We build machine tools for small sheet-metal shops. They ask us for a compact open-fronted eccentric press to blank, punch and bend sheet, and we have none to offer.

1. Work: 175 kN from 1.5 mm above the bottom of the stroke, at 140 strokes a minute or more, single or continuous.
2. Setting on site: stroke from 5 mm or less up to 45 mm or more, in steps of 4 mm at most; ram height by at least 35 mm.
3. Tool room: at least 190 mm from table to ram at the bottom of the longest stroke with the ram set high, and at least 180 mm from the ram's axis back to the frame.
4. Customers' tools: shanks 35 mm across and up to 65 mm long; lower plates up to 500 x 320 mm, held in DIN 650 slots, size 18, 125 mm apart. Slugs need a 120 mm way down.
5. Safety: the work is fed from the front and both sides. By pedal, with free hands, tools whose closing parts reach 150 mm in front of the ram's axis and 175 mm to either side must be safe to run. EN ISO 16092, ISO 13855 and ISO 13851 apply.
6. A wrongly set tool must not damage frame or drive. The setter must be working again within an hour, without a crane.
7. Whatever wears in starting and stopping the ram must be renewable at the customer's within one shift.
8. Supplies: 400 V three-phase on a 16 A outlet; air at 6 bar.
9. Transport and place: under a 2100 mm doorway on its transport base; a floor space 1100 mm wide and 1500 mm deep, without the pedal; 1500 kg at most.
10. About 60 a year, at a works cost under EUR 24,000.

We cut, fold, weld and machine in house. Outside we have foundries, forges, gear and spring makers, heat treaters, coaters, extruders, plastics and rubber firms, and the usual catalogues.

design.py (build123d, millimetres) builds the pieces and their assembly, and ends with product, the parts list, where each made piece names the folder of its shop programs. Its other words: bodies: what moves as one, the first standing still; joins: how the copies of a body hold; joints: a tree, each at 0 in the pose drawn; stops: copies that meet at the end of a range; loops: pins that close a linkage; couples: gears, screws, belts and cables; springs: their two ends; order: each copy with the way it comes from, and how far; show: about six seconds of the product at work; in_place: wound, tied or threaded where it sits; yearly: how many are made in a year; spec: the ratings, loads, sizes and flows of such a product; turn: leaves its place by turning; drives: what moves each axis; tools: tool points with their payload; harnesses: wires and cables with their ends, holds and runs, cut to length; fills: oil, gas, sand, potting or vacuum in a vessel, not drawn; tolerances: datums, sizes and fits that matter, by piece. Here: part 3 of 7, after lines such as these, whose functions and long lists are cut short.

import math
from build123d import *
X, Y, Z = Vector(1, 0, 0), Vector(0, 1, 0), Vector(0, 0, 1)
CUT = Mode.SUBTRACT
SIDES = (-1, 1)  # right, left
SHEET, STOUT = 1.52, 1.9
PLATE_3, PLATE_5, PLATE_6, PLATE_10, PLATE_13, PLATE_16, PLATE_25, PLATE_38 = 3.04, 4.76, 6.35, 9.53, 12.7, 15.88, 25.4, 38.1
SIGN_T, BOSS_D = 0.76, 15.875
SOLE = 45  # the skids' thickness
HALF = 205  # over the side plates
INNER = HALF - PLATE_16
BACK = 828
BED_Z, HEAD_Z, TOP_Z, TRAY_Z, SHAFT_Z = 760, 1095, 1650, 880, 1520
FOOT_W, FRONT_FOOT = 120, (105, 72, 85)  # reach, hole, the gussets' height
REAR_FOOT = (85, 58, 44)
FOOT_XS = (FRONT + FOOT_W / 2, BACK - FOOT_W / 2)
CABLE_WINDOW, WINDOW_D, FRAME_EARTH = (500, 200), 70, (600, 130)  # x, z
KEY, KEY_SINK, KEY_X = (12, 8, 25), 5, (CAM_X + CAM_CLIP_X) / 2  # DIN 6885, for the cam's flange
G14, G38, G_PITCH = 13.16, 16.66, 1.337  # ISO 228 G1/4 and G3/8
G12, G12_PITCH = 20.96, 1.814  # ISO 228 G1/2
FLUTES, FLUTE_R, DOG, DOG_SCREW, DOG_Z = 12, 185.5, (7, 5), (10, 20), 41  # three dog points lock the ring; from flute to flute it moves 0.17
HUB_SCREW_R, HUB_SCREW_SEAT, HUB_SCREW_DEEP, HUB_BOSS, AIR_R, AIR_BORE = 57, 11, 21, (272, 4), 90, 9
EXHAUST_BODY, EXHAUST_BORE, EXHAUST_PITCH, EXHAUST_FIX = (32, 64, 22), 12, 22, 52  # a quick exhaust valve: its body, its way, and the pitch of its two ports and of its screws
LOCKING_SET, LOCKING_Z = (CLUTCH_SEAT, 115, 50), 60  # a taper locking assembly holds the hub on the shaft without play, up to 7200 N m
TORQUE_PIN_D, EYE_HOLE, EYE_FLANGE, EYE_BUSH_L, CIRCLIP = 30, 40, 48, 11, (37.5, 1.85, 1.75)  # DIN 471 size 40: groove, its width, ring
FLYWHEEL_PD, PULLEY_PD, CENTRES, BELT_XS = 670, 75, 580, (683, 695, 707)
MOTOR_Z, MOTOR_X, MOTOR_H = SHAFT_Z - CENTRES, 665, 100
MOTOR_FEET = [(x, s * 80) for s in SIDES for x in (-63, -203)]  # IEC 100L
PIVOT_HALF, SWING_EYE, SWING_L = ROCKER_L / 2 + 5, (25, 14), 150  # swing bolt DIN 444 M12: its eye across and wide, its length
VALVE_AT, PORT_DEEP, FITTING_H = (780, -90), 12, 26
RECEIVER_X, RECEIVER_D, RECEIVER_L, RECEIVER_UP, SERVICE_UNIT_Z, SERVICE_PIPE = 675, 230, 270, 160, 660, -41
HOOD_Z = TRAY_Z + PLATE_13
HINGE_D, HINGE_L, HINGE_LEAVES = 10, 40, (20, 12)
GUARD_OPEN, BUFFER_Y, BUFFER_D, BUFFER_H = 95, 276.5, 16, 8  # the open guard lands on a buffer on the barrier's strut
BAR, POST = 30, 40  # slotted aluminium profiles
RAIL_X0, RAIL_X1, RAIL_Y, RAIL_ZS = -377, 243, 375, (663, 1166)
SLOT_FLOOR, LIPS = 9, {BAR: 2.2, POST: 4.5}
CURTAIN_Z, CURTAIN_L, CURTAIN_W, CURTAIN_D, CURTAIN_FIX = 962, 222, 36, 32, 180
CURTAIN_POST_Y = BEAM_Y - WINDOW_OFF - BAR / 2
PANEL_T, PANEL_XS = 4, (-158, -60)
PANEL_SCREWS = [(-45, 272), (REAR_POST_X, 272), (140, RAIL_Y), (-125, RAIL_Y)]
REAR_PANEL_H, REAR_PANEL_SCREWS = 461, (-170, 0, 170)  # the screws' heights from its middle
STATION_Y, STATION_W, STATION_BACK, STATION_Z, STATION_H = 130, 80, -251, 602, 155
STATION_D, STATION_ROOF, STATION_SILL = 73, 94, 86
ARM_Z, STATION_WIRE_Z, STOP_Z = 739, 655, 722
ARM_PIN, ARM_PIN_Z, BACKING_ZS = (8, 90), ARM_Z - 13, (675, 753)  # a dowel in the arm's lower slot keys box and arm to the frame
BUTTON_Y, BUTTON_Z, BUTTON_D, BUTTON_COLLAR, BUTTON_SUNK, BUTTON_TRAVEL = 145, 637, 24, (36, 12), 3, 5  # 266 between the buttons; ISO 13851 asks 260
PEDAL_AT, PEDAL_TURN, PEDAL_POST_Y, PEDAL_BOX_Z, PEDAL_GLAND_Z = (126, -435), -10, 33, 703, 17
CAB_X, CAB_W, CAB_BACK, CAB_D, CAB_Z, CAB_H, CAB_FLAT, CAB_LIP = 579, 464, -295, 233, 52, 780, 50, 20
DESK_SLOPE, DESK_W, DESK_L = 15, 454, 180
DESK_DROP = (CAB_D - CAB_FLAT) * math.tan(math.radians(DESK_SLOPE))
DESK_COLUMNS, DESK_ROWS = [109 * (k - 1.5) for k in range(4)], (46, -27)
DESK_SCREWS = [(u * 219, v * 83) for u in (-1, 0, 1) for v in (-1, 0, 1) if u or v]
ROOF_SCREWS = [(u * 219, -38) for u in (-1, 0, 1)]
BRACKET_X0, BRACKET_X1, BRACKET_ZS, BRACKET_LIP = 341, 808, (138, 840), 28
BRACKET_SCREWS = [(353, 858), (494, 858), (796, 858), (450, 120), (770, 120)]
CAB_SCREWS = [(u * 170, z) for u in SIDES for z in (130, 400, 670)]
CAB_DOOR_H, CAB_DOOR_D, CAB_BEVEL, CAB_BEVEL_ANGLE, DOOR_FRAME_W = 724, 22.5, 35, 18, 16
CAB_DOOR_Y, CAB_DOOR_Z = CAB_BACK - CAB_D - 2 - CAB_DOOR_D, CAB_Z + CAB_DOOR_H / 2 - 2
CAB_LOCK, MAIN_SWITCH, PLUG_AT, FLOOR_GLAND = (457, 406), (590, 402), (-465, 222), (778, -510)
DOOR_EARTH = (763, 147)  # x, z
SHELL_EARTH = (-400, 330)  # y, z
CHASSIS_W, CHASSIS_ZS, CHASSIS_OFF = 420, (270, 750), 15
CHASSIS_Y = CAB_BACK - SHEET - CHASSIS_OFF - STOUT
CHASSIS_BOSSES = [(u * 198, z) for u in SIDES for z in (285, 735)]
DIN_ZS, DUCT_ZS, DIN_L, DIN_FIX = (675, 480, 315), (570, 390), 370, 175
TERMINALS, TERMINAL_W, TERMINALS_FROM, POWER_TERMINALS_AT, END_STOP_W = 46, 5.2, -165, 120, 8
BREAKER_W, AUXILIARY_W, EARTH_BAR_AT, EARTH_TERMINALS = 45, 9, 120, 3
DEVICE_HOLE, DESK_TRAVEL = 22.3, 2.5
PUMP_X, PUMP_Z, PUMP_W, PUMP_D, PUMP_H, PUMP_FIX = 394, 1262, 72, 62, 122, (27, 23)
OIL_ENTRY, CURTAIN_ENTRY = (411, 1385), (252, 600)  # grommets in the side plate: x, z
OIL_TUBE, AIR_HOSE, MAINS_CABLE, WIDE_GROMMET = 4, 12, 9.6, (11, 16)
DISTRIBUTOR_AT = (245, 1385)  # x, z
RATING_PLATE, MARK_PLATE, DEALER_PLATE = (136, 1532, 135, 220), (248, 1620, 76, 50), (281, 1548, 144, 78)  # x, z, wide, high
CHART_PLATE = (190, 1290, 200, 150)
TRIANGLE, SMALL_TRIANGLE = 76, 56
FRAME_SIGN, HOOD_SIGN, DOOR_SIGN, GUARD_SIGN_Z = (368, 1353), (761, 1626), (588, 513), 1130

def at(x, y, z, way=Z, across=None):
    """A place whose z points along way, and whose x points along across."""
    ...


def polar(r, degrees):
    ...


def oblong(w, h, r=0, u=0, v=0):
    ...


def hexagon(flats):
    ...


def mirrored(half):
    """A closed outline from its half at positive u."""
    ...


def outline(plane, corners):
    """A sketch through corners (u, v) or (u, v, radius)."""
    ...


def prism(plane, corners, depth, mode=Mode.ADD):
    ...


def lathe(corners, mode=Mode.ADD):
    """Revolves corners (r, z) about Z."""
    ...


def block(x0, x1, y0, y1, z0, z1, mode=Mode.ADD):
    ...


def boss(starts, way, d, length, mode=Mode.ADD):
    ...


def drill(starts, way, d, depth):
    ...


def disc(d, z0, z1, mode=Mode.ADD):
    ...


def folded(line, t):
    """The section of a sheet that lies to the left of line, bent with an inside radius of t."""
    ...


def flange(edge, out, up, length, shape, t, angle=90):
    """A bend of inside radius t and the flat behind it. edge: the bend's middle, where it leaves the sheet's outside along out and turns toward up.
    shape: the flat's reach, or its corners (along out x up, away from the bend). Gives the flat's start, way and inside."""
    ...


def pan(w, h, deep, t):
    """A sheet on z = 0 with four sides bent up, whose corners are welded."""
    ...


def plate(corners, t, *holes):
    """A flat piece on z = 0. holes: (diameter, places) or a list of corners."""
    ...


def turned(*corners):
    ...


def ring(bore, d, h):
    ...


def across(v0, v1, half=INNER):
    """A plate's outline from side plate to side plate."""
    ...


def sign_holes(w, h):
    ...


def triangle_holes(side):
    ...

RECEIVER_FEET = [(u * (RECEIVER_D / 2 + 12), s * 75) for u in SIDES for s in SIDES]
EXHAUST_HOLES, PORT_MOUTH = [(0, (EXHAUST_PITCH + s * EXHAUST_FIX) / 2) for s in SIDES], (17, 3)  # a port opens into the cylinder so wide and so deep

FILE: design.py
def top_panel(x0, s):
    """The origin is on the ram's axis."""
    wide = RAIL_Y + BAR / 2 - HALF - 3
    return plate(oblong(RAIL_X1 - x0, wide, 3, (RAIL_X1 + x0) / 2, s * (HALF + 3 + wide / 2)), PANEL_T, (6.5, [(x, s * y) for x, y in PANEL_SCREWS if x > x0]))


def make_right_top_panel():
    return top_panel(PANEL_XS[0], -1)


def make_left_top_panel():  # shorter, as the ram guard swings to this side
    return top_panel(PANEL_XS[1], 1)


def make_rear_panel():
    """Closes the way from behind, between a curtain post and the frame. The origin is on the post's slot."""
    inner, outer = HALF + 3 - CURTAIN_POST_Y, 12
    return plate(oblong(outer - inner, REAR_PANEL_H, 3, (outer + inner) / 2), PANEL_T, (6.5, [(0, v) for v in REAR_PANEL_SCREWS]))


# ---- Hand stations; the origin of their pieces is the rear lower edge
STATION_IN = STATION_W - 2 * SHEET
STATION_LUG_ZS = (SHEET + 5, STATION_H - SHEET - 5)
ARM_HOLES = [(6.6, ARM_Z - STATION_Z), (ARM_PIN[0] + 0.2, ARM_PIN_Z - STATION_Z)]  # across, up


def make_station_wrap():
    with BuildPart() as wrap:
        prism(Plane.XZ.offset(-STATION_IN / 2), folded([(-STATION_SILL, 0), (0, 0), (0, STATION_H), (-STATION_ROOF, STATION_H)], SHEET), STATION_IN)
        for d, z in ARM_HOLES:
            drill([(0, 0, z)], -X, d + 0.8, SHEET)  # the backing alone fits the pin
        drill([(0, 0, STATION_WIRE_Z - STATION_Z)], -X, 16.3, SHEET)
    return wrap.part


def make_station_backing():  # carries the arm's screw to both cheeks
    return plate(across(*(z - STATION_Z for z in BACKING_ZS), STATION_IN / 2), PLATE_5, *((d, [(0, z)]) for d, z in ARM_HOLES))


def make_outer_cheek():
    return plate([(-STATION_SILL, 0), (0, 0, 3), (0, STATION_H, 3), (-STATION_D, STATION_H), (-STATION_D, 86, 3), (-STATION_SILL, 82, 3)], SHEET)


def make_inner_cheek():
    return plate([(-STATION_SILL, 0), (0, 0, 3), (0, STATION_H, 3), (-STATION_ROOF, STATION_H), (-STATION_ROOF, 86, 3)], SHEET)


def make_station_lug():
    return plate(oblong(STATION_IN, 10), PLATE_5, (4, [(s * 28, 0) for s in SIDES]))


def station_front(*devices):
    return plate(oblong(STATION_IN - 1, STATION_H - 2 * SHEET - 1, 2, v=STATION_H / 2), SHEET, (4.5, [(s * 28, z) for s in SIDES for z in STATION_LUG_ZS]), (DEVICE_HOLE, [(u, z - STATION_Z) for u, z in devices]))


def make_right_station_front():
    return station_front((STATION_Y - BUTTON_Y, BUTTON_Z))


def make_left_station_front():
    return station_front((BUTTON_Y - STATION_Y, BUTTON_Z), (0, STOP_Z))


# ---- Cabinet; the origin of shell, roof and floor is the middle of the rear lower edge
DESK = Plane((0, -(CAB_FLAT + CAB_D) / 2, CAB_H - DESK_DROP / 2), X, Vector(0, *polar(1, 90 + DESK_SLOPE)))
SOCKET_HOLES = [(u * 16, v * 65) for u in SIDES for v in SIDES]  # heavy-duty connector, size 24B
BRACKET_AT = ((BRACKET_X0 + BRACKET_X1) / 2, sum(BRACKET_ZS) / 2)


def make_cabinet_bracket():
    """A box open to the frame. Its x runs to the front, its y up."""
    w, h, deep, bend = BRACKET_X1 - BRACKET_X0, BRACKET_ZS[1] - BRACKET_ZS[0], -HALF - CAB_BACK, 2 * STOUT
    x, z = BRACKET_AT
    with BuildPart() as bracket:
        pan(w, h, deep - bend - 2, STOUT)
        for s, x0, x1 in ((1, BRACKET_X0 + 3, 504), (1, 765, BRACKET_X1 - 3), (-1, 430, 790)):
            block(x - x0, x - x1, s * h / 2, s * (h / 2 - STOUT), deep - bend - 2, deep - bend)
            flange((x - (x0 + x1) / 2, s * (h / 2 - STOUT), deep - bend), Z, s * Y, x1 - x0, BRACKET_LIP - STOUT, STOUT)
        for s in SIDES:
            block(s * w / 2, s * (w / 2 - STOUT), STOUT + 0.2 - h / 2, h / 2 - STOUT - 0.2, deep - bend - 2, deep)
        drill([(x - u, v - z, deep) for u, v in BRACKET_SCREWS], -Z, 7, STOUT)
        drill([(x - CAB_X - u, CAB_Z + v - z, 0) for u, v in CAB_SCREWS], Z, 8.7, STOUT)
        drill([(x - CABLE_WINDOW[0], CABLE_WINDOW[1] - z, 0)], Z, WINDOW_D, STOUT)
    return bracket.part


def make_cabinet_shell():
    bend, half = 2 * SHEET, CAB_H / 2
    deep = CAB_D - 2 * bend
    lip = CAB_H - DESK_DROP - 2 * CAB_LIP - 1
    with BuildPart() as shell:
        block(bend - CAB_W / 2, CAB_W / 2 - bend, -SHEET, 0, 0, CAB_H)
        for s in SIDES:
            side = [(-half, 0), (half, 0), (half, CAB_FLAT - bend), (half - DESK_DROP + bend * math.tan(math.radians(DESK_SLOPE)), deep), (-half, deep)]
            flange((s * (CAB_W / 2 - bend), 0, half), s * X, -Y, CAB_H, [(-s * u, v) for u, v in side], SHEET)
            flange((s * CAB_W / 2, bend - CAB_D, (CAB_H - DESK_DROP) / 2), -Y, -s * X, lip, CAB_LIP - bend, SHEET)
        drill([(u, 0, z) for u, z in CAB_SCREWS], -Y, 7, SHEET)
        drill([(CABLE_WINDOW[0] - CAB_X, 0, CABLE_WINDOW[1] - CAB_Z)], -Y, WINDOW_D, SHEET)
        drill([(CAB_W / 2, SHELL_EARTH[0] - CAB_BACK, SHELL_EARTH[1] - CAB_Z)], -X, 6.4, SHEET)
        wall = Plane((-CAB_W / 2, PLUG_AT[0] - CAB_BACK, PLUG_AT[1] - CAB_Z), Y, X)
        prism(wall, oblong(35, 112, 3), SHEET, CUT)
        drill([wall.from_local_coords(p) for p in SOCKET_HOLES], X, 3.2, SHEET)
    return shell.part


def cabinet_lid(line):
    """A roof or floor between the shell's sides, its rear corners cut to clear the bends."""
    half = CAB_W / 2 - SHEET
    prism(Plane.YZ.offset(-half), folded(line, SHEET), 2 * half)
    for s in SIDES:
        prism(Plane.XY, [(s * half, -SHEET), (s * (half - 2), -SHEET), (s * half, -SHEET - 2)], CAB_H, CUT)


def make_cabinet_roof():
    with BuildPart() as roof:
        cabinet_lid([(-SHEET, CAB_H), (-CAB_FLAT, CAB_H), (-CAB_D, CAB_H - DESK_DROP), (-CAB_D, CAB_H - DESK_DROP - CAB_LIP)])
        prism(DESK.offset(-SHEET), oblong(DESK_W - 36, DESK_L - 32, 5), SHEET, CUT)
        drill([DESK.from_local_coords(p) for p in DESK_SCREWS], -DESK.z_dir, 3.2, SHEET)
        drill([(u, v, CAB_H) for u, v in ROOF_SCREWS], -Z, 3.2, SHEET)
    return roof.part


def make_cabinet_floor():
    with BuildPart() as floor:
        cabinet_lid([(-CAB_D, CAB_LIP), (-CAB_D, 0), (-SHEET, 0)])
        drill([(FLOOR_GLAND[0] - CAB_X, FLOOR_GLAND[1] - CAB_BACK, 0)], Z, 16.3, SHEET)
    return floor.part


def make_cabinet_door():
    """Its face is z = 0, its x runs to the front. The mitres are welded."""
    bend, cos = 2 * SHEET * math.tan(math.radians(CAB_BEVEL_ANGLE / 2)), math.cos(math.radians(CAB_BEVEL_ANGLE))
    w, h, bevel = CAB_W - 2 * (CAB_BEVEL + bend), CAB_DOOR_H - 2 * (CAB_BEVEL + bend), CAB_BEVEL / cos - bend
    with BuildPart() as door:
        prism(Plane.XY, oblong(w, h), SHEET)
        for out, span, length in ((X, w, h), (-X, w, h), (Y, h, w), (-Y, h, w)):
            tip = length / 2 + (bevel - 0.5) * cos
            flange(out * span / 2, out, Z, length, mirrored([(length / 2, 0), (tip, bevel - 0.5), (tip, bevel)]), SHEET, CAB_BEVEL_ANGLE)
        drill([(CAB_X - x, z - CAB_DOOR_Z, 0) for x, z in (CAB_LOCK, MAIN_SWITCH)], Z, DEVICE_HOLE, SHEET)
        drill([(CAB_X - DOOR_EARTH[0], DOOR_EARTH[1] - CAB_DOOR_Z, 0)], Z, 6.4, SHEET)
        drill([(CAB_X - DOOR_SIGN[0] + u, DOOR_SIGN[1] + v - CAB_DOOR_Z, 0) for u, v in triangle_holes(TRIANGLE)], Z, 3.1, SHEET)
    return door.part


def make_door_frame():
    """Its face z = 0 bears on the seal."""
    cos, sin = polar(1, CAB_BEVEL_ANGLE)
    with BuildPart() as frame:
        pan(CAB_W, CAB_DOOR_H, CAB_DOOR_D - CAB_BEVEL * sin / cos - SHEET * cos, SHEET)
        prism(Plane.XY, oblong(CAB_W - 2 * DOOR_FRAME_W, CAB_DOOR_H - 2 * DOOR_FRAME_W, 5), SHEET, CUT)
    return frame.part


def make_cabinet_seal():
    return plate(oblong(CAB_W, CAB_DOOR_H, 2), PLATE_3, oblong(CAB_W - 32, CAB_DOOR_H - 22, 3))


def make_desk_panel():
    devices = [(u, DESK_ROWS[0]) for u in DESK_COLUMNS] + [(u, DESK_ROWS[1]) for u in DESK_COLUMNS[:2]]
    return plate(oblong(DESK_W, DESK_L, 3), SHEET, (4.5, DESK_SCREWS), (DEVICE_HOLE, devices), oblong(50.4, 25.4, 0, DESK_COLUMNS[2], DESK_ROWS[1]))


def make_chassis_boss():
    return ring(6, BOSS_D, CHASSIS_OFF)


def make_chassis():
    return plate(oblong(CHASSIS_W, CHASSIS_ZS[1] - CHASSIS_ZS[0], 4, v=sum(CHASSIS_ZS) / 2), STOUT, (7, CHASSIS_BOSSES), (3.2, [(s * DIN_FIX, z) for s in SIDES for z in DIN_ZS + DUCT_ZS]))


# ---- Signs, left blank
def sign(w, h):
    return plate(oblong(w, h, 2), SIGN_T, (3.2, sign_holes(w, h)))


def triangle(side):
    return plate([(*polar(side / math.sqrt(3), 90 + 120 * k), 2) for k in range(3)], SIGN_T, (3.2, triangle_holes(side)))


def make_rating_plate():
    return sign(*RATING_PLATE[2:])


def make_mark_plate():
    return sign(*MARK_PLATE[2:])


def make_dealer_plate():
    return sign(*DEALER_PLATE[2:])


def make_chart_plate():  # for each stroke under 50, the force and depth that take no more than 880 J
    return sign(*CHART_PLATE[2:])


def make_warning_sign():
    return triangle(TRIANGLE)


def make_small_warning_sign():
    return triangle(SMALL_TRIANGLE)


# ---- Standard parts
FLATS = {4: 7, 5: 8, 6: 10, 8: 13, 10: 16, 12: 18, 16: 24}
HEX_HEAD = {6: 4, 8: 5.3, 10: 6.4, 12: 7.5, 16: 10}
KEYS = {4: 3, 5: 4, 6: 5, 8: 6, 10: 8, 12: 10, 16: 14}


def cap_screw(d, long):
    with BuildPart() as screw:
        disc(d, -long, 0)
        disc({5: 8.5}.get(d, FLATS[d]), 0, d)
        chamfer(screw.edges().group_by(Axis.Z)[-1], d / 10)
        prism(Plane.XY.offset(0.45 * d), hexagon(KEYS[d]), d, CUT)
    return screw.part


def hex_bolt(d, long):
    with BuildPart() as bolt:
        prism(Plane.XY, hexagon(FLATS[d]), HEX_HEAD[d])
        lathe([(FLATS[d] / 2, HEX_HEAD[d]), (FLATS[d], HEX_HEAD[d]), (FLATS[d], HEX_HEAD[d] - FLATS[d] / 3)], CUT)
        disc(d, -long, 0)
    return bolt.part


def domed(d, long, head, high, key):
    with BuildPart() as screw:
        lathe([(0, -long), (d / 2, -long), (d / 2, 0), (head / 2, 0), (head / 2, high, 0.8 * high), (0, high)])
        prism(Plane.XY.offset(0.4 * high), hexagon(key), high, CUT)
    return screw.part


def button_screw(d, long):
    return domed(d, long, {4: 7.6, 5: 9.5, 6: 10.5, 8: 14}[d], 0.55 * d, {4: 2.5, 5: 3, 6: 4, 8: 5}[d])


def tapping_screw(long):
    return domed(4.2, long, 8, 3.1, 2.5)


def sunk_screw(d, long):
    with BuildPart() as screw:
        lathe([(0, -long), (d / 2, -long), (d / 2, -0.62 * d), (1.12 * d, 0), (0, 0)])
        prism(Plane.XY.offset(-0.44 * d), hexagon(KEYS[d] - 1), d, CUT)
    return screw.part


def set_screw(d, long):
    with BuildPart() as screw:
        disc(d, -long, 0)
        prism(Plane.XY.offset(-0.6 * d), hexagon(d / 2), d, CUT)
    return screw.part


def stud(d, long):
    return turned((0, -long), (d / 2, -long), (d / 2, -1), (d / 2 - 1, 0), (0, 0))


def dowel(d, long):
    return turned((0, 0), (d / 2, 0), (d / 2, long), (0, long))


def nut(d, flats, high):
    with BuildPart() as piece:
        add(plate(hexagon(flats), high, (d, [(0, 0)])))
        lathe([(flats / 2, high), (flats, high), (flats, high - flats / 3)], CUT)
    return piece.part


def shaft_nut(d, outside, high):
    with BuildPart() as piece:
        add(ring(d, outside, high))
        with PolarLocations(outside / 2, 4):
            Box(7, 8, 2 * high, mode=CUT)
    return piece.part


def make_jack_screw():
    with BuildPart() as screw:
        disc(10, -30, 0)
        prism(Plane.XY, oblong(10, 10, 1.5), 10)
    return screw.part


def make_brake_ring_screw():
    """Its dog point ends at z = 0."""
    (d, long), (dog, point) = DOG_SCREW, DOG
    with BuildPart() as screw:
        lathe([(0, 0), (dog / 2, 0), (dog / 2, point), (d / 2, point + 1), (d / 2, long), (0, long)])
        prism(Plane.XY.offset(long - 0.6 * d), hexagon(d / 2), d, CUT)
    return screw.part


def make_clinch_nut():
    return turned((3, -0.9), (4.35, -0.9), (4.35, 0), (5.5, 0), (5.5, 4), (3, 4))


def make_slot_nut():
    with BuildPart() as piece:
        lathe([(2.5, 1.5), (3.8, 1.5), (3.8, 0), (7.8, 0), (7.8, -2.3), (5.8, -4.3), (2.5, -4.3)])
        Box(16, 7.8, 10, mode=Mode.INTERSECT)
    return piece.part


def make_drive_rivet():
    return turned((0, -6), (1.52, -6), (1.52, 0), (2.8, 0), (2.8, 1.8, 1.6), (0, 1.8))


def blind_rivet(grip):
    return turned((0.8, -grip - 2.5), (2.2, -grip - 2), (2.2, -grip), (1.5, -grip), (1.5, 0), (3.2, 0), (2.4, 0.9), (0.8, 1))


def make_cam_key():
    with BuildPart() as key:
        with BuildSketch():
            SlotOverall(KEY[2], KEY[0])
        extrude(amount=KEY[1])
    return key.part

def make_locking_assembly():
    """Two slit taper rings, which nine screws have drawn into each other until they are a press fit on the shaft and in the hub."""
    bore, d, long = LOCKING_SET
    heads = [polar((bore + d) / 4, 20 + 40 * k) for k in range(9)]
    with BuildPart() as rings:
        add(ring(bore - 0.04, d + 0.04, long))
        block(0, d, -1, 1, 0, long, CUT)
        boss([(u, v, long) for u, v in heads], Z, FLATS[10], 10)
        for u, v in heads:
            prism(Plane((u, v, long + 4.5)), hexagon(KEYS[10]), 10, CUT)
    return rings.part


def make_guard_buffer():
    return turned((0, -8), (2.5, -8), (2.5, 0), (BUFFER_D / 2, 0), (BUFFER_D / 2, BUFFER_H), (0, BUFFER_H))


def o_ring(bore, cord):
    with BuildPart() as seal:
        Torus((bore + cord) / 2, cord / 2)
    return seal.part


def make_circlip():
    r = CIRCLIP[0] / 2
    with BuildPart() as clip:
        boss([(0, 0.9, 0)], Z, 2 * r + 7, CIRCLIP[2])
        prism(Plane.XY, oblong(15.6, 8, 1, v=-r - 1.2), CIRCLIP[2])
        disc(2 * r, 0, CIRCLIP[2], CUT)
        block(-2.8, 2.8, -2 * r, 0, 0, CIRCLIP[2], CUT)
        drill([(s * 5.3, -r - 2.8, 0) for s in SIDES], Z, 2.5, CIRCLIP[2])
    return clip.part


def make_eye_bolt():
    with BuildPart() as eye:
        lathe([(0, -30), (10, -30), (10, 0), (20, 0), (20, 6), (12, 14), (0, 14)])
        with Locations(at(0, 0, 36, X)):
            Torus(28, 7.5)
    return eye.part


def grommet(wall, bore=OIL_TUBE, hole=12, rim=4):
    r = hole / 2
    return turned((bore / 2, -wall - 2), (r, -wall - 2), (r + 0.6, -wall), (r, -wall), (r, 0), (r + rim, 0), (r + rim, 4, 3), (bore / 2, 4))


def make_mains_gland():
    with BuildPart() as gland:
        lathe([(0, -9), (10, -9), (10, 10), (12, 10), (12, 26, 5), (0, 26)])
        prism(Plane.XY, hexagon(24), 6)
        disc(MAINS_CABLE, -9, 26, CUT)
    return gland.part


ENTRY_HOLES = list(zip([*(polar(22, 36 * k) for k in range(10)), (7, 0), (-7, 0)], (MAINS_CABLE, 5.3, 4.7, 4.7, 6.8, 6.4, 10, 10, 10, 8, 5, 3.6)))  # each with its cable's diameter


def make_entry_plate():
    with BuildPart() as entry:
        add(grommet(SHEET + STOUT, 0, WINDOW_D))
        for place, d in ENTRY_HOLES:
            drill([(*place, 4)], -Z, d, 12)
    return entry.part


def make_tie_base():
    with BuildPart() as base:
        prism(Plane.XY, oblong(28, 28, 3), 2)
        block(-4, 4, -6, 6, 0, 6)
        block(-4, 4, -3, 3, 2, 4, CUT)
    return base.part


def make_gland():
    with BuildPart() as gland:
        lathe([(0, -8), (8, -8), (8, 10), (10, 10), (10, 25, 2), (0, 25)])
        prism(Plane.XY, hexagon(20), 5)
        disc(6.6, -8, 25, CUT)
    return gland.part


def make_oil_elbow():
    """The tube goes in from +x."""
    with BuildPart() as elbow:
        disc(8, -7, 0)
        prism(Plane.XY, hexagon(11), 4)
        lathe([(0, 4), (5.3, 4), (5.3, 16, 3), (0, 16)])
        boss([(0, 0, 10)], X, 10, 18)
        disc(3, -7, 11, CUT)
        drill([(0, 0, 10)], X, 2.5, 18)
    return elbow.part


def hinge_half(upper, hand=1):
    """The leaves lie on y = -HINGE_D / 2; the lower one, with the pin, reaches along x by hand."""
    s, r = (1 if upper else -1), HINGE_D / 2
    with BuildPart() as half:
        lathe([(0, 0), (r, 0), (r, s * HINGE_L / 2, 3), (0, s * HINGE_L / 2)])
        block(0, -s * hand * HINGE_LEAVES[upper], -r, 2 - r, s * 0.5, s * (HINGE_L / 2 - 3))
        disc(5.7 if upper else 5.5, 0, 15 if upper else 14, CUT if upper else Mode.ADD)
    return half.part


def cover_strip(long, size=BAR):
    """Snaps into a slot whose mouth is y = 0 and looks to +y."""
    lip = LIPS[size]
    return plate(mirrored([(4.1, 0), (4.1, -lip), (4.5, -lip), (4, -lip - 0.7), (3.2, -lip - 0.7), (3.2, -1)]), long)


def make_rail_cap():
    with BuildPart() as cap:
        prism(Plane.XY, oblong(BAR, BAR, 2), 2.5)
        disc(6.84, -8, 0)
    return cap.part


def make_corner_angle():
    """Its legs lie on z = 0 and x = 0."""
    with BuildPart() as angle:
        prism(Plane.XZ.offset(-14), [(0, 0), (28, 0), (28, 4), (4, 28), (0, 28)], 28)
        block(4, 28, -11, 11, 4, 28, CUT)
        drill([(18, 0, 0)], Z, 5.5, 4)
        drill([(0, 0, 18)], X, 5.5, 4)
    return angle.part


# ---- Bought units of the drive
def make_motor_case():
    """IEC 100L B3. The origin is the shaft's shoulder; z runs along the shaft, x points up."""
    with BuildPart() as case:
        lathe([(0, -1), (39, -1), (39, -10), (90, -10), (94, -27), (94, -51), (86, -51), (86, -234), (98, -234), (98, -312, 10), (0, -312)])
        with BuildSketch(Plane.XY.offset(-234)):
            with PolarLocations(88, 28):
                Rectangle(19, 3.5)
        extrude(amount=183)
        for s in SIDES:
            block(-MOTOR_H, 13 - MOTOR_H, s * 51, s * 97, -221, -45)
            block(-MOTOR_H, -49, s * 51, s * 66, -221, -45)
        drill([(-MOTOR_H, y, z) for z, y in MOTOR_FEET], X, 12, 13)
        block(78, 150, -52, 52, -145, -40)  # terminal box
        boss([(120, 52, -92)], Y, 24, 16)
        disc(28.2, -290, 0, CUT)
        disc(96, -200, -80, CUT)
    return case.part


def make_motor_shaft():
    with BuildPart() as shaft:
        disc(28, -288, 60)
        disc(95, -190, -90)  # rotor
        disc(34, -0.8, 0)
        block(0, 17, -4, 4, 5, 55)
        disc(10, 36, 60, CUT)
    return shaft.part


def make_tension_stud():
    """A swing bolt that hangs from its eye, whose axis is x."""
    d, wide = SWING_EYE
    with BuildPart() as bolt:
        boss([(-wide / 2, 0, 0)], X, d, wide)
        lathe([(0, -SWING_L), (5, -SWING_L), (6, 1 - SWING_L), (6, 0), (0, 0)])
        drill([(-wide / 2, 0, 0)], X, 12.04, wide)
    return bolt.part


def make_belt():
    """SPZ wedge belt: the flywheel's axis is z, the pulley lies at -x."""
    big, small = FLYWHEEL_PD / 2, PULLEY_PD / 2
    out = Vector(*polar(1, 90 + math.degrees(math.asin((big - small) / CENTRES))))
    a, b = out * big, out * small - X * CENTRES
    with BuildPart() as belt:
        with BuildLine() as pitch:
            Line(a, b)
            ThreePointArc(b, (-CENTRES - small, 0), (b.X, -b.Y))
            Line((b.X, -b.Y), (a.X, -a.Y))
            ThreePointArc((a.X, -a.Y), (big, 0), a)
        sweep(outline(Plane(a, out, b - a), [(2, -4.85), (2, 4.85), (-6, 2.2), (-6, -2.2)]), pitch.wire())
    return belt.part


def make_cam_sensor():
    """The underside of its front nut is z = 0."""
    with BuildPart() as sensor:
        disc(12, -44, 16)
        prism(Plane.XY, hexagon(17), 4)
    return sensor.part


# ---- Bought units of the air system. A port's z points outward; what screws into it seats on z = 0
UNION_PORT = at(-33, 0, 26, -X)
VALVE_PORTS = [at(-35, 0, 70, -X), Pos(22, 0, 95), at(0, -40, 68, -Y)]  # supply, clutch, exhaust
RECEIVER_TOP = RECEIVER_UP + RECEIVER_D / 2 + 14
RECEIVER_PORTS = [Pos(0, s * 65, RECEIVER_TOP) for s in SIDES]  # out, in
RECEIVER_TAPS = [Pos(0, -18, RECEIVER_TOP), Pos(0, 28, RECEIVER_TOP), at(0, 0, 2 * RECEIVER_UP - RECEIVER_TOP, -Z)]  # pressure switch, relief valve, drain
SERVICE_PORTS = [at(s * 60, SERVICE_PIPE, 0, s * X, Z) for s in SIDES]  # in, out
FILTER, OILER = (Pos(s * 33.5, SERVICE_PIPE) for s in SIDES)
COCK_PORT, COCK_STEM = Pos(0, 0, 46), at(0, 0, 22, X)
ELBOW_MOUTH, BULKHEAD_MOUTH, BULKHEAD_PORT = at(23.5, 0, 15.5, X), at(0, 0, -22, -Z), Pos(0, 0, 15)


def ports(places, d, reach):
    """Tapped ports, each with an air way so far in."""
    for place in places:
        drill([place.position], -Plane(place).z_dir, d, PORT_DEEP)
        drill([place.position], -Plane(place).z_dir, AIR_BORE, reach)


def nipple(d, flats):
    disc(d, -8, 0)
    prism(Plane.XY, hexagon(flats), 6)


def make_hose_fitting():
    with BuildPart() as fitting:
        nipple(G38, 20)
        lathe([(0, 6), (9.9, 6), (9.9, FITTING_H - 4), (8.9, FITTING_H - 3), (7, FITTING_H - 3), (7, FITTING_H - 2), (8, FITTING_H - 2), (8, FITTING_H), (0, FITTING_H)])
        disc(AIR_BORE - 1, -8, FITTING_H, CUT)
    return fitting.part


def make_union_rotor():
    with BuildPart() as rotor:
        disc(G38, -11, 25)
        prism(Plane.XY, hexagon(22), 7)
        disc(30, 10, 19)  # its bearing
        disc(9, -11, 25, CUT)
    return rotor.part


def make_union_body():
    with BuildPart() as body:
        lathe([(0, 38), (20, 38, 1), (20, 7.2), (G38 / 2 + 0.05, 7.2), (G38 / 2 + 0.05, 35), (0, 35)])
        boss([UNION_PORT.position], X, 21, 18)
        drill([UNION_PORT.position], X, G38, 16)
        drill([(0, 0, 29.6)], -X, 9, 20)
        disc(30.1, 9.95, 19.05, CUT)
    return body.part


def make_press_valve():
    """Two valves in one body: both must open to fill the clutch, and either vents it."""
    with BuildPart() as valve:
        add(plate(oblong(60, 120, 5), 8, (9, [(0, s * 50) for s in SIDES])))
        prism(Plane.XY, oblong(70, 80, 4), 95)
        boss([(35, s * 20, 40) for s in SIDES], X, 32, 4)  # the poppets' caps
        ports(VALVE_PORTS[:2], G38, 18)
        ports(VALVE_PORTS[2:], G12, 18)
    return valve.part


def make_valve_coils():
    with BuildPart() as coils:
        for s in SIDES:
            prism(Plane.XY.offset(95), oblong(36, 32, 3, -14, s * 20), 32)
        prism(Plane.XY.offset(127), oblong(30, 72, 3, -14), 13)  # their terminal cover
    return coils.part


def make_silencer():
    return turned((7, -10), (G12 / 2, -10), (G12 / 2, 0), (13.5, 0), (13.5, 8), (22, 8, 2), (22, 85, 4), (0, 85), (0, 80), (17, 80), (17, 13), (7, 13))


def make_quick_exhaust_valve():
    """The origin is its inlet, and its silencer points along x. When the inlet's pressure falls, its diaphragm opens the outlet to the silencer."""
    (wide, long, high), middle = EXHAUST_BODY, EXHAUST_PITCH / 2
    with BuildPart() as valve:
        add(plate(oblong(wide, long, 4, v=middle), high, (5.5, EXHAUST_HOLES)))
        drill([(u, v, high) for u, v in EXHAUST_HOLES], -Z, 9.5, 6)
        boss([(wide / 2, middle, high / 2)], X, 20, 36)
        drill([(wide / 2 - 6, middle, high / 2)], X, 15, 39)
        disc(AIR_BORE, 0, high / 2, CUT)
        drill([(0, EXHAUST_PITCH, 0)], Z, EXHAUST_BORE, high / 2)
        drill([(0, -7, high / 2)], Y, EXHAUST_BORE + 1, EXHAUST_PITCH + 14)
    return valve.part


def make_air_receiver():
    """It lies along y on two saddles."""
    r, half, wall = RECEIVER_D / 2, RECEIVER_L / 2, 2.5
    middle = Plane.XY.offset(RECEIVER_UP)
    with BuildPart() as tank:
        revolve(outline(middle, [(0, -half), (r, -half, 40), (r, half, 40), (0, half)]), Axis(middle.origin, Y))
        for s in SIDES:
            block(-r - 23, r + 23, s * 60, s * 90, 0, 4)
            block(-70, 70, s * 73, s * 77, 0, RECEIVER_UP - 70)
        for port in RECEIVER_PORTS + RECEIVER_TAPS:
            boss([port.position], -Plane(port).z_dir, 24, 20)
        revolve(outline(middle, [(0, wall - half), (r - wall, wall - half, 40 - wall), (r - wall, half - wall, 40 - wall), (0, half - wall)]), Axis(middle.origin, Y), mode=CUT)
        ports(RECEIVER_PORTS, G38, 25)
        ports(RECEIVER_TAPS, G14, 25)
        drill([(x, y, 0) for x, y in RECEIVER_FEET], Z, 9, 4)
    return tank.part


def make_pressure_switch():
    with BuildPart() as switch:
        nipple(G14, 24)
        disc(26, 6, 28)
        prism(Plane.XY.offset(28), oblong(28, 28, 3), 27)
        disc(4, -8, 10, CUT)
    return switch.part


def make_relief_valve():
    with BuildPart() as valve:
        nipple(G14, 17)
        lathe([(0, 6), (8, 6), (8, 36), (5, 39), (2, 39), (2, 43), (6, 43), (6, 48, 1), (0, 48)])
        disc(6, -8, 7, CUT)
        drill([(-8, 0, 14)], X, 6, 16)
    return valve.part


def make_drain_elbow():
    reach, _, up = ELBOW_MOUTH.position
    with BuildPart() as elbow:
        nipple(G14, 16)
        lathe([(0, 6), (7.5, 6), (7.5, up + 7.5, 3), (0, up + 7.5)])
        boss([(0, 0, up)], X, 14, reach)
        disc(6, -8, up + 3.5, CUT)
        drill([(0, 0, up)], X, 5.6, reach)
    return elbow.part


def make_drain_bulkhead():
    inner, outer = BULKHEAD_MOUTH.position.Z, BULKHEAD_PORT.position.Z
    with BuildPart() as fitting:
        prism(Plane.XY, hexagon(19), outer)
        lathe([(0, inner), (6, inner), (6, inner + 3), (7, inner + 3), (7, 0), (0, 0)])
        ports([BULKHEAD_PORT], G14, outer)
        disc(6, inner, 0, CUT)
    return fitting.part


def make_drain_cock():
    with BuildPart() as cock:
        nipple(G14, 17)
        disc(8, 6, 22)
        prism(Plane.XY.offset(12), oblong(26, 4, 1.5), 7)
        disc(5, -8, 4, CUT)
        disc(4, 8, 22, CUT)
    return cock.part


def make_air_service_unit():
    """The bracket's back is y = 0, the pipe runs along x."""
    with BuildPart() as unit:
        for head in (FILTER, OILER):
            prism(Plane(head).offset(-18.5), oblong(53, 53, 6), 37)
        block(-8, 8, SERVICE_PIPE - 18, SERVICE_PIPE + 18, -16, 16)
        block(-8.5, 8.5, -4, 0, -43.5, 43.5)
        block(-2, 2, SERVICE_PIPE, 0, -16, 16)
        drill([(0, 0, s * 35) for s in SIDES], -Y, 7, 4)
        ports(SERVICE_PORTS, G38, 60)
    return unit.part


def make_air_bowl():
    return turned((22, -18.5), (22, -104, 16), (4, -104), (4, -115), (0, -115), (0, -101), (19, -101, 13), (19, -18.5))


def make_drip_dome():
    return turned((10.5, 18.5), (10.5, 48, 6), (0, 48), (0, 46), (8.5, 46, 4), (8.5, 18.5))


def make_regulator_knob():
    with BuildPart() as knob:
        lathe([(0, 18.5), (22, 18.5), (16, 50), (19, 50), (19, 84, 3), (0, 84)])
        drill([(*polar(20, 30 * k), 56) for k in range(12)], Z, 5, 28)
    return knob.part


def make_air_gauge():
    return turned((0, 0), (7, 0), (7, 4), (20, 4, 2), (20, 24), (18, 24), (18, 22), (0, 22))


def make_air_cock():
    with BuildPart() as cock:
        disc(G38, -8, 0)
        prism(Plane.XY, hexagon(22), COCK_PORT.position.Z)
        boss([COCK_STEM.position], X, 16, 17)
        ports([COCK_PORT], G38, 54)
        drill([COCK_STEM.position], X, 6.1, 17)
        with Locations(COCK_STEM):
            Sphere(7.05, mode=CUT)
    return cock.part


def make_air_cock_handle():
    """Ball, stem and lever; the stem is z."""
    with BuildPart() as handle:
        Sphere(7)
        disc(6, 0, 18)
        prism(Plane.XY.offset(17.2), oblong(12, 48, 5, v=16), 5)
        drill([(0, -7, 0)], Y, AIR_BORE, 14)
        drill([(0, 33, 0)], Z, 7, 23)  # for a padlock
    return handle.part


def make_air_plug():
    with BuildPart() as plug:
        nipple(G38, 19)
        lathe([(0, 6), (6, 6), (6, 13), (4.8, 14), (4.8, 17), (6, 18), (6, 20), (5, 21), (5, 26), (0, 26)])
        disc(7.2, -8, 26, CUT)
    return plug.part


# ---- Bought units of the oil system. The pump's origin is on the wall, at its lid's underside
PUMP_Y = -5 - PUMP_D / 2
PLUNGER_Y = PUMP_Y - 6
PUMP_OUTLET, PUMP_FILLER = (OIL_ENTRY[0] - PUMP_X, -22, 22), (21, PUMP_Y - 18)
TANK_SCREWS = [(s * (PUMP_W / 2 - 6), PUMP_Y + 2) for s in SIDES]


def tank_outline(less):
    u, v, c = PUMP_W / 2 - less, PUMP_D / 2 - less, 8 - 0.6 * less
    return mirrored([(u - c, PUMP_Y - v), (u, PUMP_Y - v + c), (u, PUMP_Y + v - c), (u - c, PUMP_Y + v)])


def make_pump_lid():
    with BuildPart() as lid:
        prism(Plane.XY, oblong(PUMP_W + 4, PUMP_D + 7, 4, v=-(PUMP_D + 7) / 2), 4)
        prism(Plane.XZ, mirrored([(41, 0), (41, 35, 5)]), 3)
        drill([(s * PUMP_FIX[0], 0, PUMP_FIX[1]) for s in SIDES], -Y, 6.6, 3)
        boss([(0, PLUNGER_Y, 0)], -Z, 20, 103)
        boss([PUMP_OUTLET], -Z, 11, 20)
        drill([(0, PLUNGER_Y, 4)], -Z, 8.1, 54)
        drill([(0, PLUNGER_Y, 4)], -Z, 14, 10)
        drill([(*PUMP_FILLER, 0)], Z, 14, 4)
        drill([(*p, 0) for p in TANK_SCREWS], Z, 4.5, 4)
    return lid.part


def make_pump_gland():
    with BuildPart() as gland:
        prism(Plane.XY, hexagon(19), 7)
        lathe([(0, -9), (7, -9), (7, 16, 1), (0, 16)])
        disc(8.1, -9, 16, CUT)
    return gland.part


def make_pump_tank():
    with BuildPart() as tank:
        prism(Plane.XY.offset(-PUMP_H), tank_outline(0), PUMP_H)
        fillet(tank.edges().group_by(Axis.Z)[0], 3)
        prism(Plane.XY.offset(3 - PUMP_H), tank_outline(2), PUMP_H, CUT)
        boss([(*p, 0) for p in TANK_SCREWS], -Z, 10, 16)
        drill([(*p, 0) for p in TANK_SCREWS], -Z, 3.2, 13)
    return tank.part


def make_pump_handle():
    with BuildPart() as handle:
        prism(Plane.XZ.offset(-PUMP_Y - 2), mirrored([(12, 36, 14), (23, 29), (26, 33), (14, 44, 18)]), 16)
        boss([(0, PLUNGER_Y, 38)], -Z, 8, 88)
    return handle.part


def make_pump_cap():
    return turned((0, -5), (7, -5), (7, 0), (10, 0), (10, 8, 2), (4, 8), (4, 14, 1), (0, 14))


def make_oil_distributor():
    """Its back is y = 0; the inlet is at +x, the five metering outlets point up."""
    with BuildPart() as bar:
        block(-55, 55, 0, 18, -16, 10)
        boss([(20 * k, 10, 10) for k in range(-2, 3)], Z, 11, 22)
        boss([(42, 18, 0)], Y, 11, 14)
        drill([(s * 30, 0, -10) for s in SIDES], Y, 5.5, 18)
    return bar.part


# ---- Bought units of the guards and controls; a panel's face is z = 0
def make_curtain_body():
    """It stands along z on a post's face at y = 0, and looks to -x."""
    with BuildPart() as body:
        prism(Plane.XY.offset(-CURTAIN_L / 2), oblong(CURTAIN_W, CURTAIN_D, 4, v=-4 - CURTAIN_D / 2), CURTAIN_L)
        block(-CURTAIN_W / 2, 2 - CURTAIN_W / 2, -30, -10, -CURTAIN_L, CURTAIN_L, CUT)
        block(5, 8, -4 - CURTAIN_D, -2 - CURTAIN_D, -CURTAIN_L, CURTAIN_L, CUT)
        drill([(0, -4 - CURTAIN_D / 2, -CURTAIN_L / 2)], Z, 24, CURTAIN_L)
    return body.part


def make_curtain_cap():
    end = CURTAIN_L / 2
    with BuildPart() as cap:
        prism(Plane.XY.offset(end), oblong(CURTAIN_W - 2, CURTAIN_D, 6, v=-4 - CURTAIN_D / 2), 36)
        boss([(0, -4 - CURTAIN_D / 2, end + 36)], Z, 26, 16)
        boss([(0, -4 - CURTAIN_D / 2, end)], -Z, 24.04, 15)
        boss([(u * 13, v * 12 - 4 - CURTAIN_D / 2, end + 36) for u in SIDES for v in SIDES], Z, 4.5, 1.5)  # the heads of its four screws
        prism(Plane.XY.offset(end + 41), mirrored([(16, 0), (16, -35, 12)]), 5)
        prism(Plane.XZ, mirrored([(14, end + 41), (14, CURTAIN_FIX + 8, 4)]), 4)
        drill([(0, 0, CURTAIN_FIX)], -Y, 5.5, 4)
    return cap.part


def make_guard_switch():
    with BuildPart() as switch:
        add(plate(oblong(24, 36, 3), 18, (4.5, [(0, s * 11) for s in SIDES])))
        drill([(0, s * 11, 18) for s in SIDES], -Z, 8, 5)
    return switch.part


def make_guard_actuator():
    with BuildPart() as actuator:
        prism(Plane.XY, oblong(36, 18, 3), 23)
        drill([(s * 11, 0, 0) for s in SIDES], Z, 4, 10)
    return actuator.part


def bezel(d, high, square=0, behind=16):
    """The fixed part of a device for a 22.3 hole, with its M22 barrel; square: its front plate."""
    with BuildPart() as piece:
        lathe([(0, -behind), (11, -behind), (11, 0), (d / 2, 0), (d / 2, high, 1), (0, high)])
        if square:
            prism(Plane.XY, oblong(square, square, 3), 6)
        disc(14.2, -8, high, CUT)
    return piece.part


def contact_block(w, h, deep):
    """Screws onto the barrel from behind the panel."""
    with BuildPart() as piece:
        disc(29, -SHEET - 8, -SHEET)
        prism(Plane.XY.offset(-deep), oblong(w, h, 2), deep - SHEET - 8)
        disc(22, -17, 0, CUT)
    return piece.part


def make_mushroom():
    return turned((0, -3), (7, -3), (7, 20), (14, 22), (20, 26), (20, 36, 5), (0, 38))


def make_hand_button_bezel():
    """Its collar stands proud of the button, so that nothing flat can press it."""
    with BuildPart() as collar:
        add(bezel(*BUTTON_COLLAR))
        disc(BUTTON_D + 0.4, 1, BUTTON_COLLAR[1], CUT)
    return collar.part


def make_hand_button():
    stem, under, face = BUTTON_TRAVEL - 8, BUTTON_TRAVEL + 1, BUTTON_COLLAR[1] - BUTTON_SUNK
    return turned((0, stem), (7, stem), (7, under), (BUTTON_D / 2, under), (BUTTON_D / 2, face, 1), (0, face))


def make_desk_button():
    stem, under = DESK_TRAVEL - 8, DESK_TRAVEL + 3
    return turned((0, stem), (7, stem), (7, under), (14.5, under), (14.5, 10, 2), (0, 11))


def key_barrel(high):
    with BuildPart() as barrel:
        lathe([(0, -8), (7, -8), (7, high), (12, high), (12, high + 4, 1), (0, high + 4)])
    return barrel.part


def keyed_barrel(high):
    with BuildPart() as barrel:
        add(key_barrel(high))
        prism(Plane((0, 2, high + 4), X, -Y), mirrored([(4, 0), (4, 5), (12, 8, 3), (12, 27, 7)]), 4)
        drill([(0, 2, high + 25)], -Y, 5, 4)
    return barrel.part


def make_main_switch_knob():
    with BuildPart() as knob:
        lathe([(0, -8), (7, -8), (7, 12), (28, 12), (27, 28, 1.5), (22, 28, 1.5), (21, 16, 2), (0, 16)])
        for angle in (90, 210, 270):  # for three padlocks
            drill([(*polar(18, angle), 22)], Vector(polar(1, angle)), 7, 12)
        prism(Plane.XZ.offset(-5), [(-24, 16), (24, 16), (31, 30, 3), (29, 42, 3), (-14, 42, 4), (-24, 26)], 10)
    return knob.part


def make_counter():
    with BuildPart() as counter:
        prism(Plane.XY, oblong(60, 38, 2), 4)
        block(-2, 26, 2, 13, 3, 4, CUT)
        prism(Plane.XY, oblong(11, 12, 1.5, -20, 6), 9)  # the key that sets it to zero
        drill([(0, -12, 4)], -Z, 5, 1)
        prism(Plane.XZ.offset(-12.5), mirrored([(25, 0), (25, -SHEET), (25.8, -SHEET), (25, -10), (25, -50)]), 25)
    return counter.part


def lock_housing(d, reach):
    return turned((6.1, -reach), (11, -reach), (11, 0), (d / 2, 0), (d / 2 - 2, 5), (8.5, 5), (8.5, 0), (6.1, 0))


def lock_bolt(reach, knob):
    """A quarter-turn lock's spindle, with a knob or a double-bit stub."""
    with BuildPart() as bolt:
        disc(12, -reach, 0)
        disc(16, 0, 1.5)
        if knob:
            lathe([(0, 0), (7, 0), (7, 18), (20, 22, 3), (20, 38, 8), (0, 40)])
        else:
            disc(6, 0, 5)
            block(-6, 6, -1, 1, 0, 5)
        disc(6, -reach, 10 - reach, CUT)
    return bolt.part


def lock_tongue(reach):
    thick, ramp = 4, 3.4
    with BuildPart() as tongue:
        prism(Plane.XY.offset(-thick), oblong(reach + 10, 18, 5, u=5 - reach / 2), thick)
        for s in SIDES:  # ramps that draw the door onto its seal
            prism(Plane.YZ.offset(-reach), [(s * 2, 0), (s * 9, 0), (s * 9, -ramp)], 22, CUT)
        prism(Plane.XZ.offset(-9), [(-reach, 0), (6 - reach, 0), (-reach, -ramp)], 18, CUT)
        disc(6, 0, 8)
        prism(Plane.XY.offset(-thick - 4), hexagon(10), 4)
    return tongue.part


def make_pedal_socket():
    with BuildPart() as socket:
        add(plate(oblong(43, 142, 4), 4, (4.5, SOCKET_HOLES)))
        prism(Plane.XY, oblong(41, 118, 5), 27)
        prism(Plane.XY.offset(-14), oblong(34, 104, 3), 14)
        for s in SIDES:  # locking levers
            for u in SIDES:
                prism(Plane.YZ.offset(u * 23 - 1), [(s * 30, 10, 3), (s * 70, 14), (s * 78, 30), (s * 46, 27), (s * 42, 42, 3), (s * 32, 40, 3)], 2)
            drill([(-26, s * 37, 34)], X, 6.1, 52)
            boss([(-26, s * 38, 17)], X, 8, 52)
            boss([(-24, s * 74, 26)], X, 8, 48)
    return socket.part


def make_pedal_plug():
    with BuildPart() as plug:
        prism(Plane.XY.offset(27), oblong(43, 120, 6), 66)
        chamfer(plug.edges().group_by(Axis.Z)[-1], 4)
        for s in SIDES:  # grip ribs
            for z in (66, 71, 76):
                block(s * 20.7, s * 22, -45, 45, z, z + 2.5, CUT)
        boss([(-22.5, s * 37, 34) for s in SIDES], X, 6, 45)  # the levers snap over these studs
        boss([(0, -60, 70)], -Y, 32, 8)
        drill([(0, -68, 70)], Y, 20, 12)
    return plug.part


def make_conduit_gland():
    with BuildPart() as gland:
        prism(Plane.XY, hexagon(27), 7)
        lathe([(0, -10), (10, -10), (10, 7), (13.2, 7), (12.8, 26), (0, 26)])
        lathe([(0, -10), (8, -10), (8, 3), (11.2, 3), (11.2, 26), (0, 26)], CUT)
    return gland.part


def make_din_rail():
    """Top-hat rail 35 x 7.5 along x."""
    with BuildPart() as rail_:
        prism(Plane.YZ.offset(-DIN_L / 2), mirrored([(13.5, 0), (13.5, 6.5), (17.5, 6.5), (17.5, 7.5), (12.5, 7.5), (12.5, 1)]), DIN_L)
        drill([(s * DIN_FIX, 0, 0) for s in SIDES], Z, 5.2, 1)
    return rail_.part


def make_wire_duct():
    with BuildPart() as duct:
        prism(Plane.YZ.offset(-DIN_L / 2), mirrored([(15, 0), (15, 54), (14.4, 54), (14.4, 56), (15, 56), (15, 60), (13.5, 60), (13.5, 1)]), DIN_L)
        with Locations(*[(20 * k, 0, 40) for k in range(-8, 9)]):
            Box(8, 32, 50, mode=CUT)
        drill([(s * DIN_FIX, 0, 0) for s in SIDES], Z, 5.2, 1)
    return duct.part


def make_duct_cover():
    with BuildPart() as cover:
        prism(Plane.YZ.offset(-DIN_L / 2), mirrored([(15, 60), (15, 56), (14.5, 56), (15, 54.5), (16.2, 54.5), (16.2, 61.2)]), DIN_L)
    return cover.part


def din_device(w, h, deep, nose, shoulder, poles, pitch):
    """Snaps over a top-hat rail whose face is z = 0. A row of clamp screws is sunk in each shoulder."""
    prism(Plane.YZ.offset(-w / 2), mirrored([(17.6, 0), (17.6, -1.05), (17, -1.05), (17.6, -5), (h / 2, -5), (h / 2, shoulder), (nose / 2, shoulder), (nose / 2, deep)]), w)
    drill([(u, s * (h + nose) / 4, shoulder) for u in spaced(poles, pitch) for s in SIDES], -Z, min(0.6 * pitch, 7), 3)


def spaced(count, pitch):
    return [pitch * (k - (count - 1) / 2) for k in range(count)]


def make_motor_breaker():
    with BuildPart() as breaker:
        din_device(BREAKER_W, 90, 76, 45, 50, 3, 14)
        boss([(4, 4, 76)], Z, 28, 3)
        prism(Plane.XY.offset(79), oblong(7, 28, 2, 4, 4), 10)
        drill([(-14, -14, 76)], -Z, 10, 2)  # the current's dial
    return breaker.part


def make_auxiliary_contact():
    with BuildPart() as contact:
        din_device(AUXILIARY_W, 90, 68, 45, 50, 2, 4)
    return contact.part


def make_contactor():
    with BuildPart() as contactor:
        din_device(45, 58, 73, 35, 51, 5, 9)
        prism(Plane.XY.offset(70), oblong(24, 9, 1), 3, CUT)
        block(-4, 4, -2.5, 2.5, 70, 72)  # the armature's flag
    return contactor.part


def make_control_breaker():
    with BuildPart() as breaker:
        din_device(35.6, 85, 68, 45, 44, 2, 17.8)
        prism(Plane.YZ.offset(-15), [(-8, 68), (4, 68), (9, 77, 1.5), (4, 79, 1.5)], 30)
    return breaker.part


def make_power_supply():
    with BuildPart() as supply:
        din_device(40, 125, 113, 110, 100, 4, 7.5)
        with Locations(*[(0, s * 62.5, z) for s in SIDES for z in range(58, 94, 6)]):  # vents
            Box(30, 4, 3, mode=CUT)
    return supply.part


def make_circuit_protector():
    with BuildPart() as protector:
        din_device(12.5, 90, 80, 45, 55, 3, 3.5)
        boss([(0, 10, 80)], Z, 6, 2)  # reset button
    return protector.part


def make_safety_controller():
    with BuildPart() as controller:
        din_device(135, 100, 115, 70, 90, 24, 5)
        drill([(u, s * 29, 115) for u in spaced(24, 5) for s in SIDES], -Z, 2, 1)  # lamps
        block(-58, -44, -8, 8, 103, 115, CUT)  # for the sealed program card
    return controller.part


def terminal_strip(count):
    with BuildPart() as strip:
        din_device(count * TERMINAL_W, 48, 42, 33, 31.5, count, TERMINAL_W)
        with Locations(*[(u, 0, 42) for u in spaced(count - 1, TERMINAL_W)]):
            Box(0.6, 48, 26, mode=CUT)
    return strip.part


def make_end_stop():
    with BuildPart() as stop:
        din_device(END_STOP_W, 50, 30, 26, 22, 1, END_STOP_W)
    return stop.part


# ---- Pedal; the origin is the middle of its rear edge on the floor, the foot comes from +y
def make_pedal_base():
    with BuildPart() as base:
        prism(Plane.XY, mirrored([(53, 0, 6), (53, 60), (88, 92, 10), (88, 212, 12)]), 6)
        prism(Plane.XY, mirrored([(32, 6, 5), (50, 28, 5), (50, 88)]), 30)
        drill([(s * 45, 8, 0) for s in SIDES], Z, 6, 6)
        for s in SIDES:
            block(s * 40.2, s * 48, 88, 108, 6, 30)
        boss([(-48, 98, 22)], X, 6, 96)
        boss([(0, 0, PEDAL_GLAND_Z)], Y, 24, 8)
        drill([(0, 0, PEDAL_GLAND_Z)], Y, 20, 12)
    return base.part


def pedal_arch(y, half, high, less=0):
    return outline(Plane.XZ.offset(-y), mirrored([(half - less, 6 - less), (half - less, 0.66 * high, 30 - less), (0.76 * half - less, high - less, 12 - less)]))


def make_pedal_hood():
    arches = ((62, 56, 72), (90, 84, 100), (98, 88, 108), (125, 90, 131), (137, 90, 136), (220, 88, 141))  # y, half width, height
    with BuildPart() as hood:
        loft([pedal_arch(*arch) for arch in arches], ruled=True)
        prism(Plane.YZ.offset(-34), [(60, 76), (88, 76), (135, 124, 30), (215, 141), (215, 150), (60, 150)], 68, CUT)  # the channel in front of the post
        loft([pedal_arch(y, half, high, 4) for y, half, high in ((90, 78, 72), (137, 90, 121), (221, 88, 138))], ruled=True, mode=CUT)
        for s in SIDES:
            prism(Plane.XY.offset(6), [(s * 40, 221), (s * 92, 196), (s * 92, 221)], 140, CUT)
        block(-50.2, 50.2, 0, 92, 0, 30, CUT)
        with BuildPart() as cover:
            prism(Plane.XY.offset(30), mirrored([(32, 5, 8), (51, 26, 8), (51, 88)]), 46)
            fillet(cover.edges().group_by(Axis.Z)[-1].filter_by(lambda e: e.center().Y < 87), 5)
        drill([(s * 30, 25, 76) for s in SIDES], -Z, 10, 14)
    return hood.part


def make_treadle():
    with BuildPart() as treadle:
        prism(Plane.YZ.offset(-40), [(91, 15, 3), (108, 15), (112, 24), (198, 27), (198, 35, 3), (91, 29, 3)], 80)
        drill([(-40, 98, 22)], X, 6.2, 80)
    return treadle.part


def make_pedal_post():
    return plate(oblong(26, 15, 2), PEDAL_BOX_Z - 76, oblong(23, 12, 1))


def make_stop_box():
    return plate(oblong(64, 64, 6), 28)


def make_stop_box_lid():
    with BuildPart() as lid:
        prism(Plane.XY, oblong(64, 64, 6), 28)
        fillet(lid.edges().group_by(Axis.Z)[-1], 3)
        drill([(u * 25, v * 25, 28) for u in SIDES for v in SIDES], -Z, 6, 3)
        disc(22, 10, 28, CUT)
    return lid.part


# ---- Places
def on_shaft(x, z=SHAFT_Z, y=0):
    return at(x, y, z, X, Z)


def on_right(x, z, off=0):
    """On the right side plate, looking out."""
    return at(x, -HALF - off, z, -Y)


def on_desk(column, row):
    return ON_DESK * Pos(DESK_COLUMNS[column], DESK_ROWS[row])


def on_rail(row, u):
    return at(CAB_X + u, CHASSIS_Y - 7.5, DIN_ZS[row], -Y)


def slot(x, y, z, along, facing):
    """Where a cover strip starts, for a profile of BAR whose axis starts at x, y, z."""
    return at(*(Vector(x, y, z) + facing * BAR / 2), along, facing.cross(along))


def placed(piece, places):
    return [place * piece for place in places]


FEET = [at(x, s * HALF, SOLE, Z, s * X) for x in FOOT_XS for s in SIDES]
GUSSETS = [place * at(u * (FOOT_W / 2 - 10) - PLATE_10 / 2, 0, PLATE_16, X) for place in FEET for u in SIDES]
FOOT_HOLES = [Pos(x, s * (HALF + hole), SOLE + PLATE_16) for x, (_, hole, _) in zip(FOOT_XS, (FRONT_FOOT, REAR_FOOT)) for s in SIDES]
CABINET = Pos(CAB_X, CAB_BACK, CAB_Z)
ON_DESK = CABINET * DESK.offset(SHEET).location
PEDAL = Pos(*PEDAL_AT) * Rot(0, 0, PEDAL_TURN)
PUMP, DISTRIBUTOR = Pos(PUMP_X, -HALF, PUMP_Z), Pos(DISTRIBUTOR_AT[0], -INNER, DISTRIBUTOR_AT[1])
VALVE, RECEIVER, SERVICE_UNIT = Pos(*VALVE_AT, HOOD_Z), Pos(RECEIVER_X, 0, SOLE + PLATE_10), at(BACK, 0, SERVICE_UNIT_Z, Z, Y)
AIR_COCK = SERVICE_UNIT * SERVICE_PORTS[0]
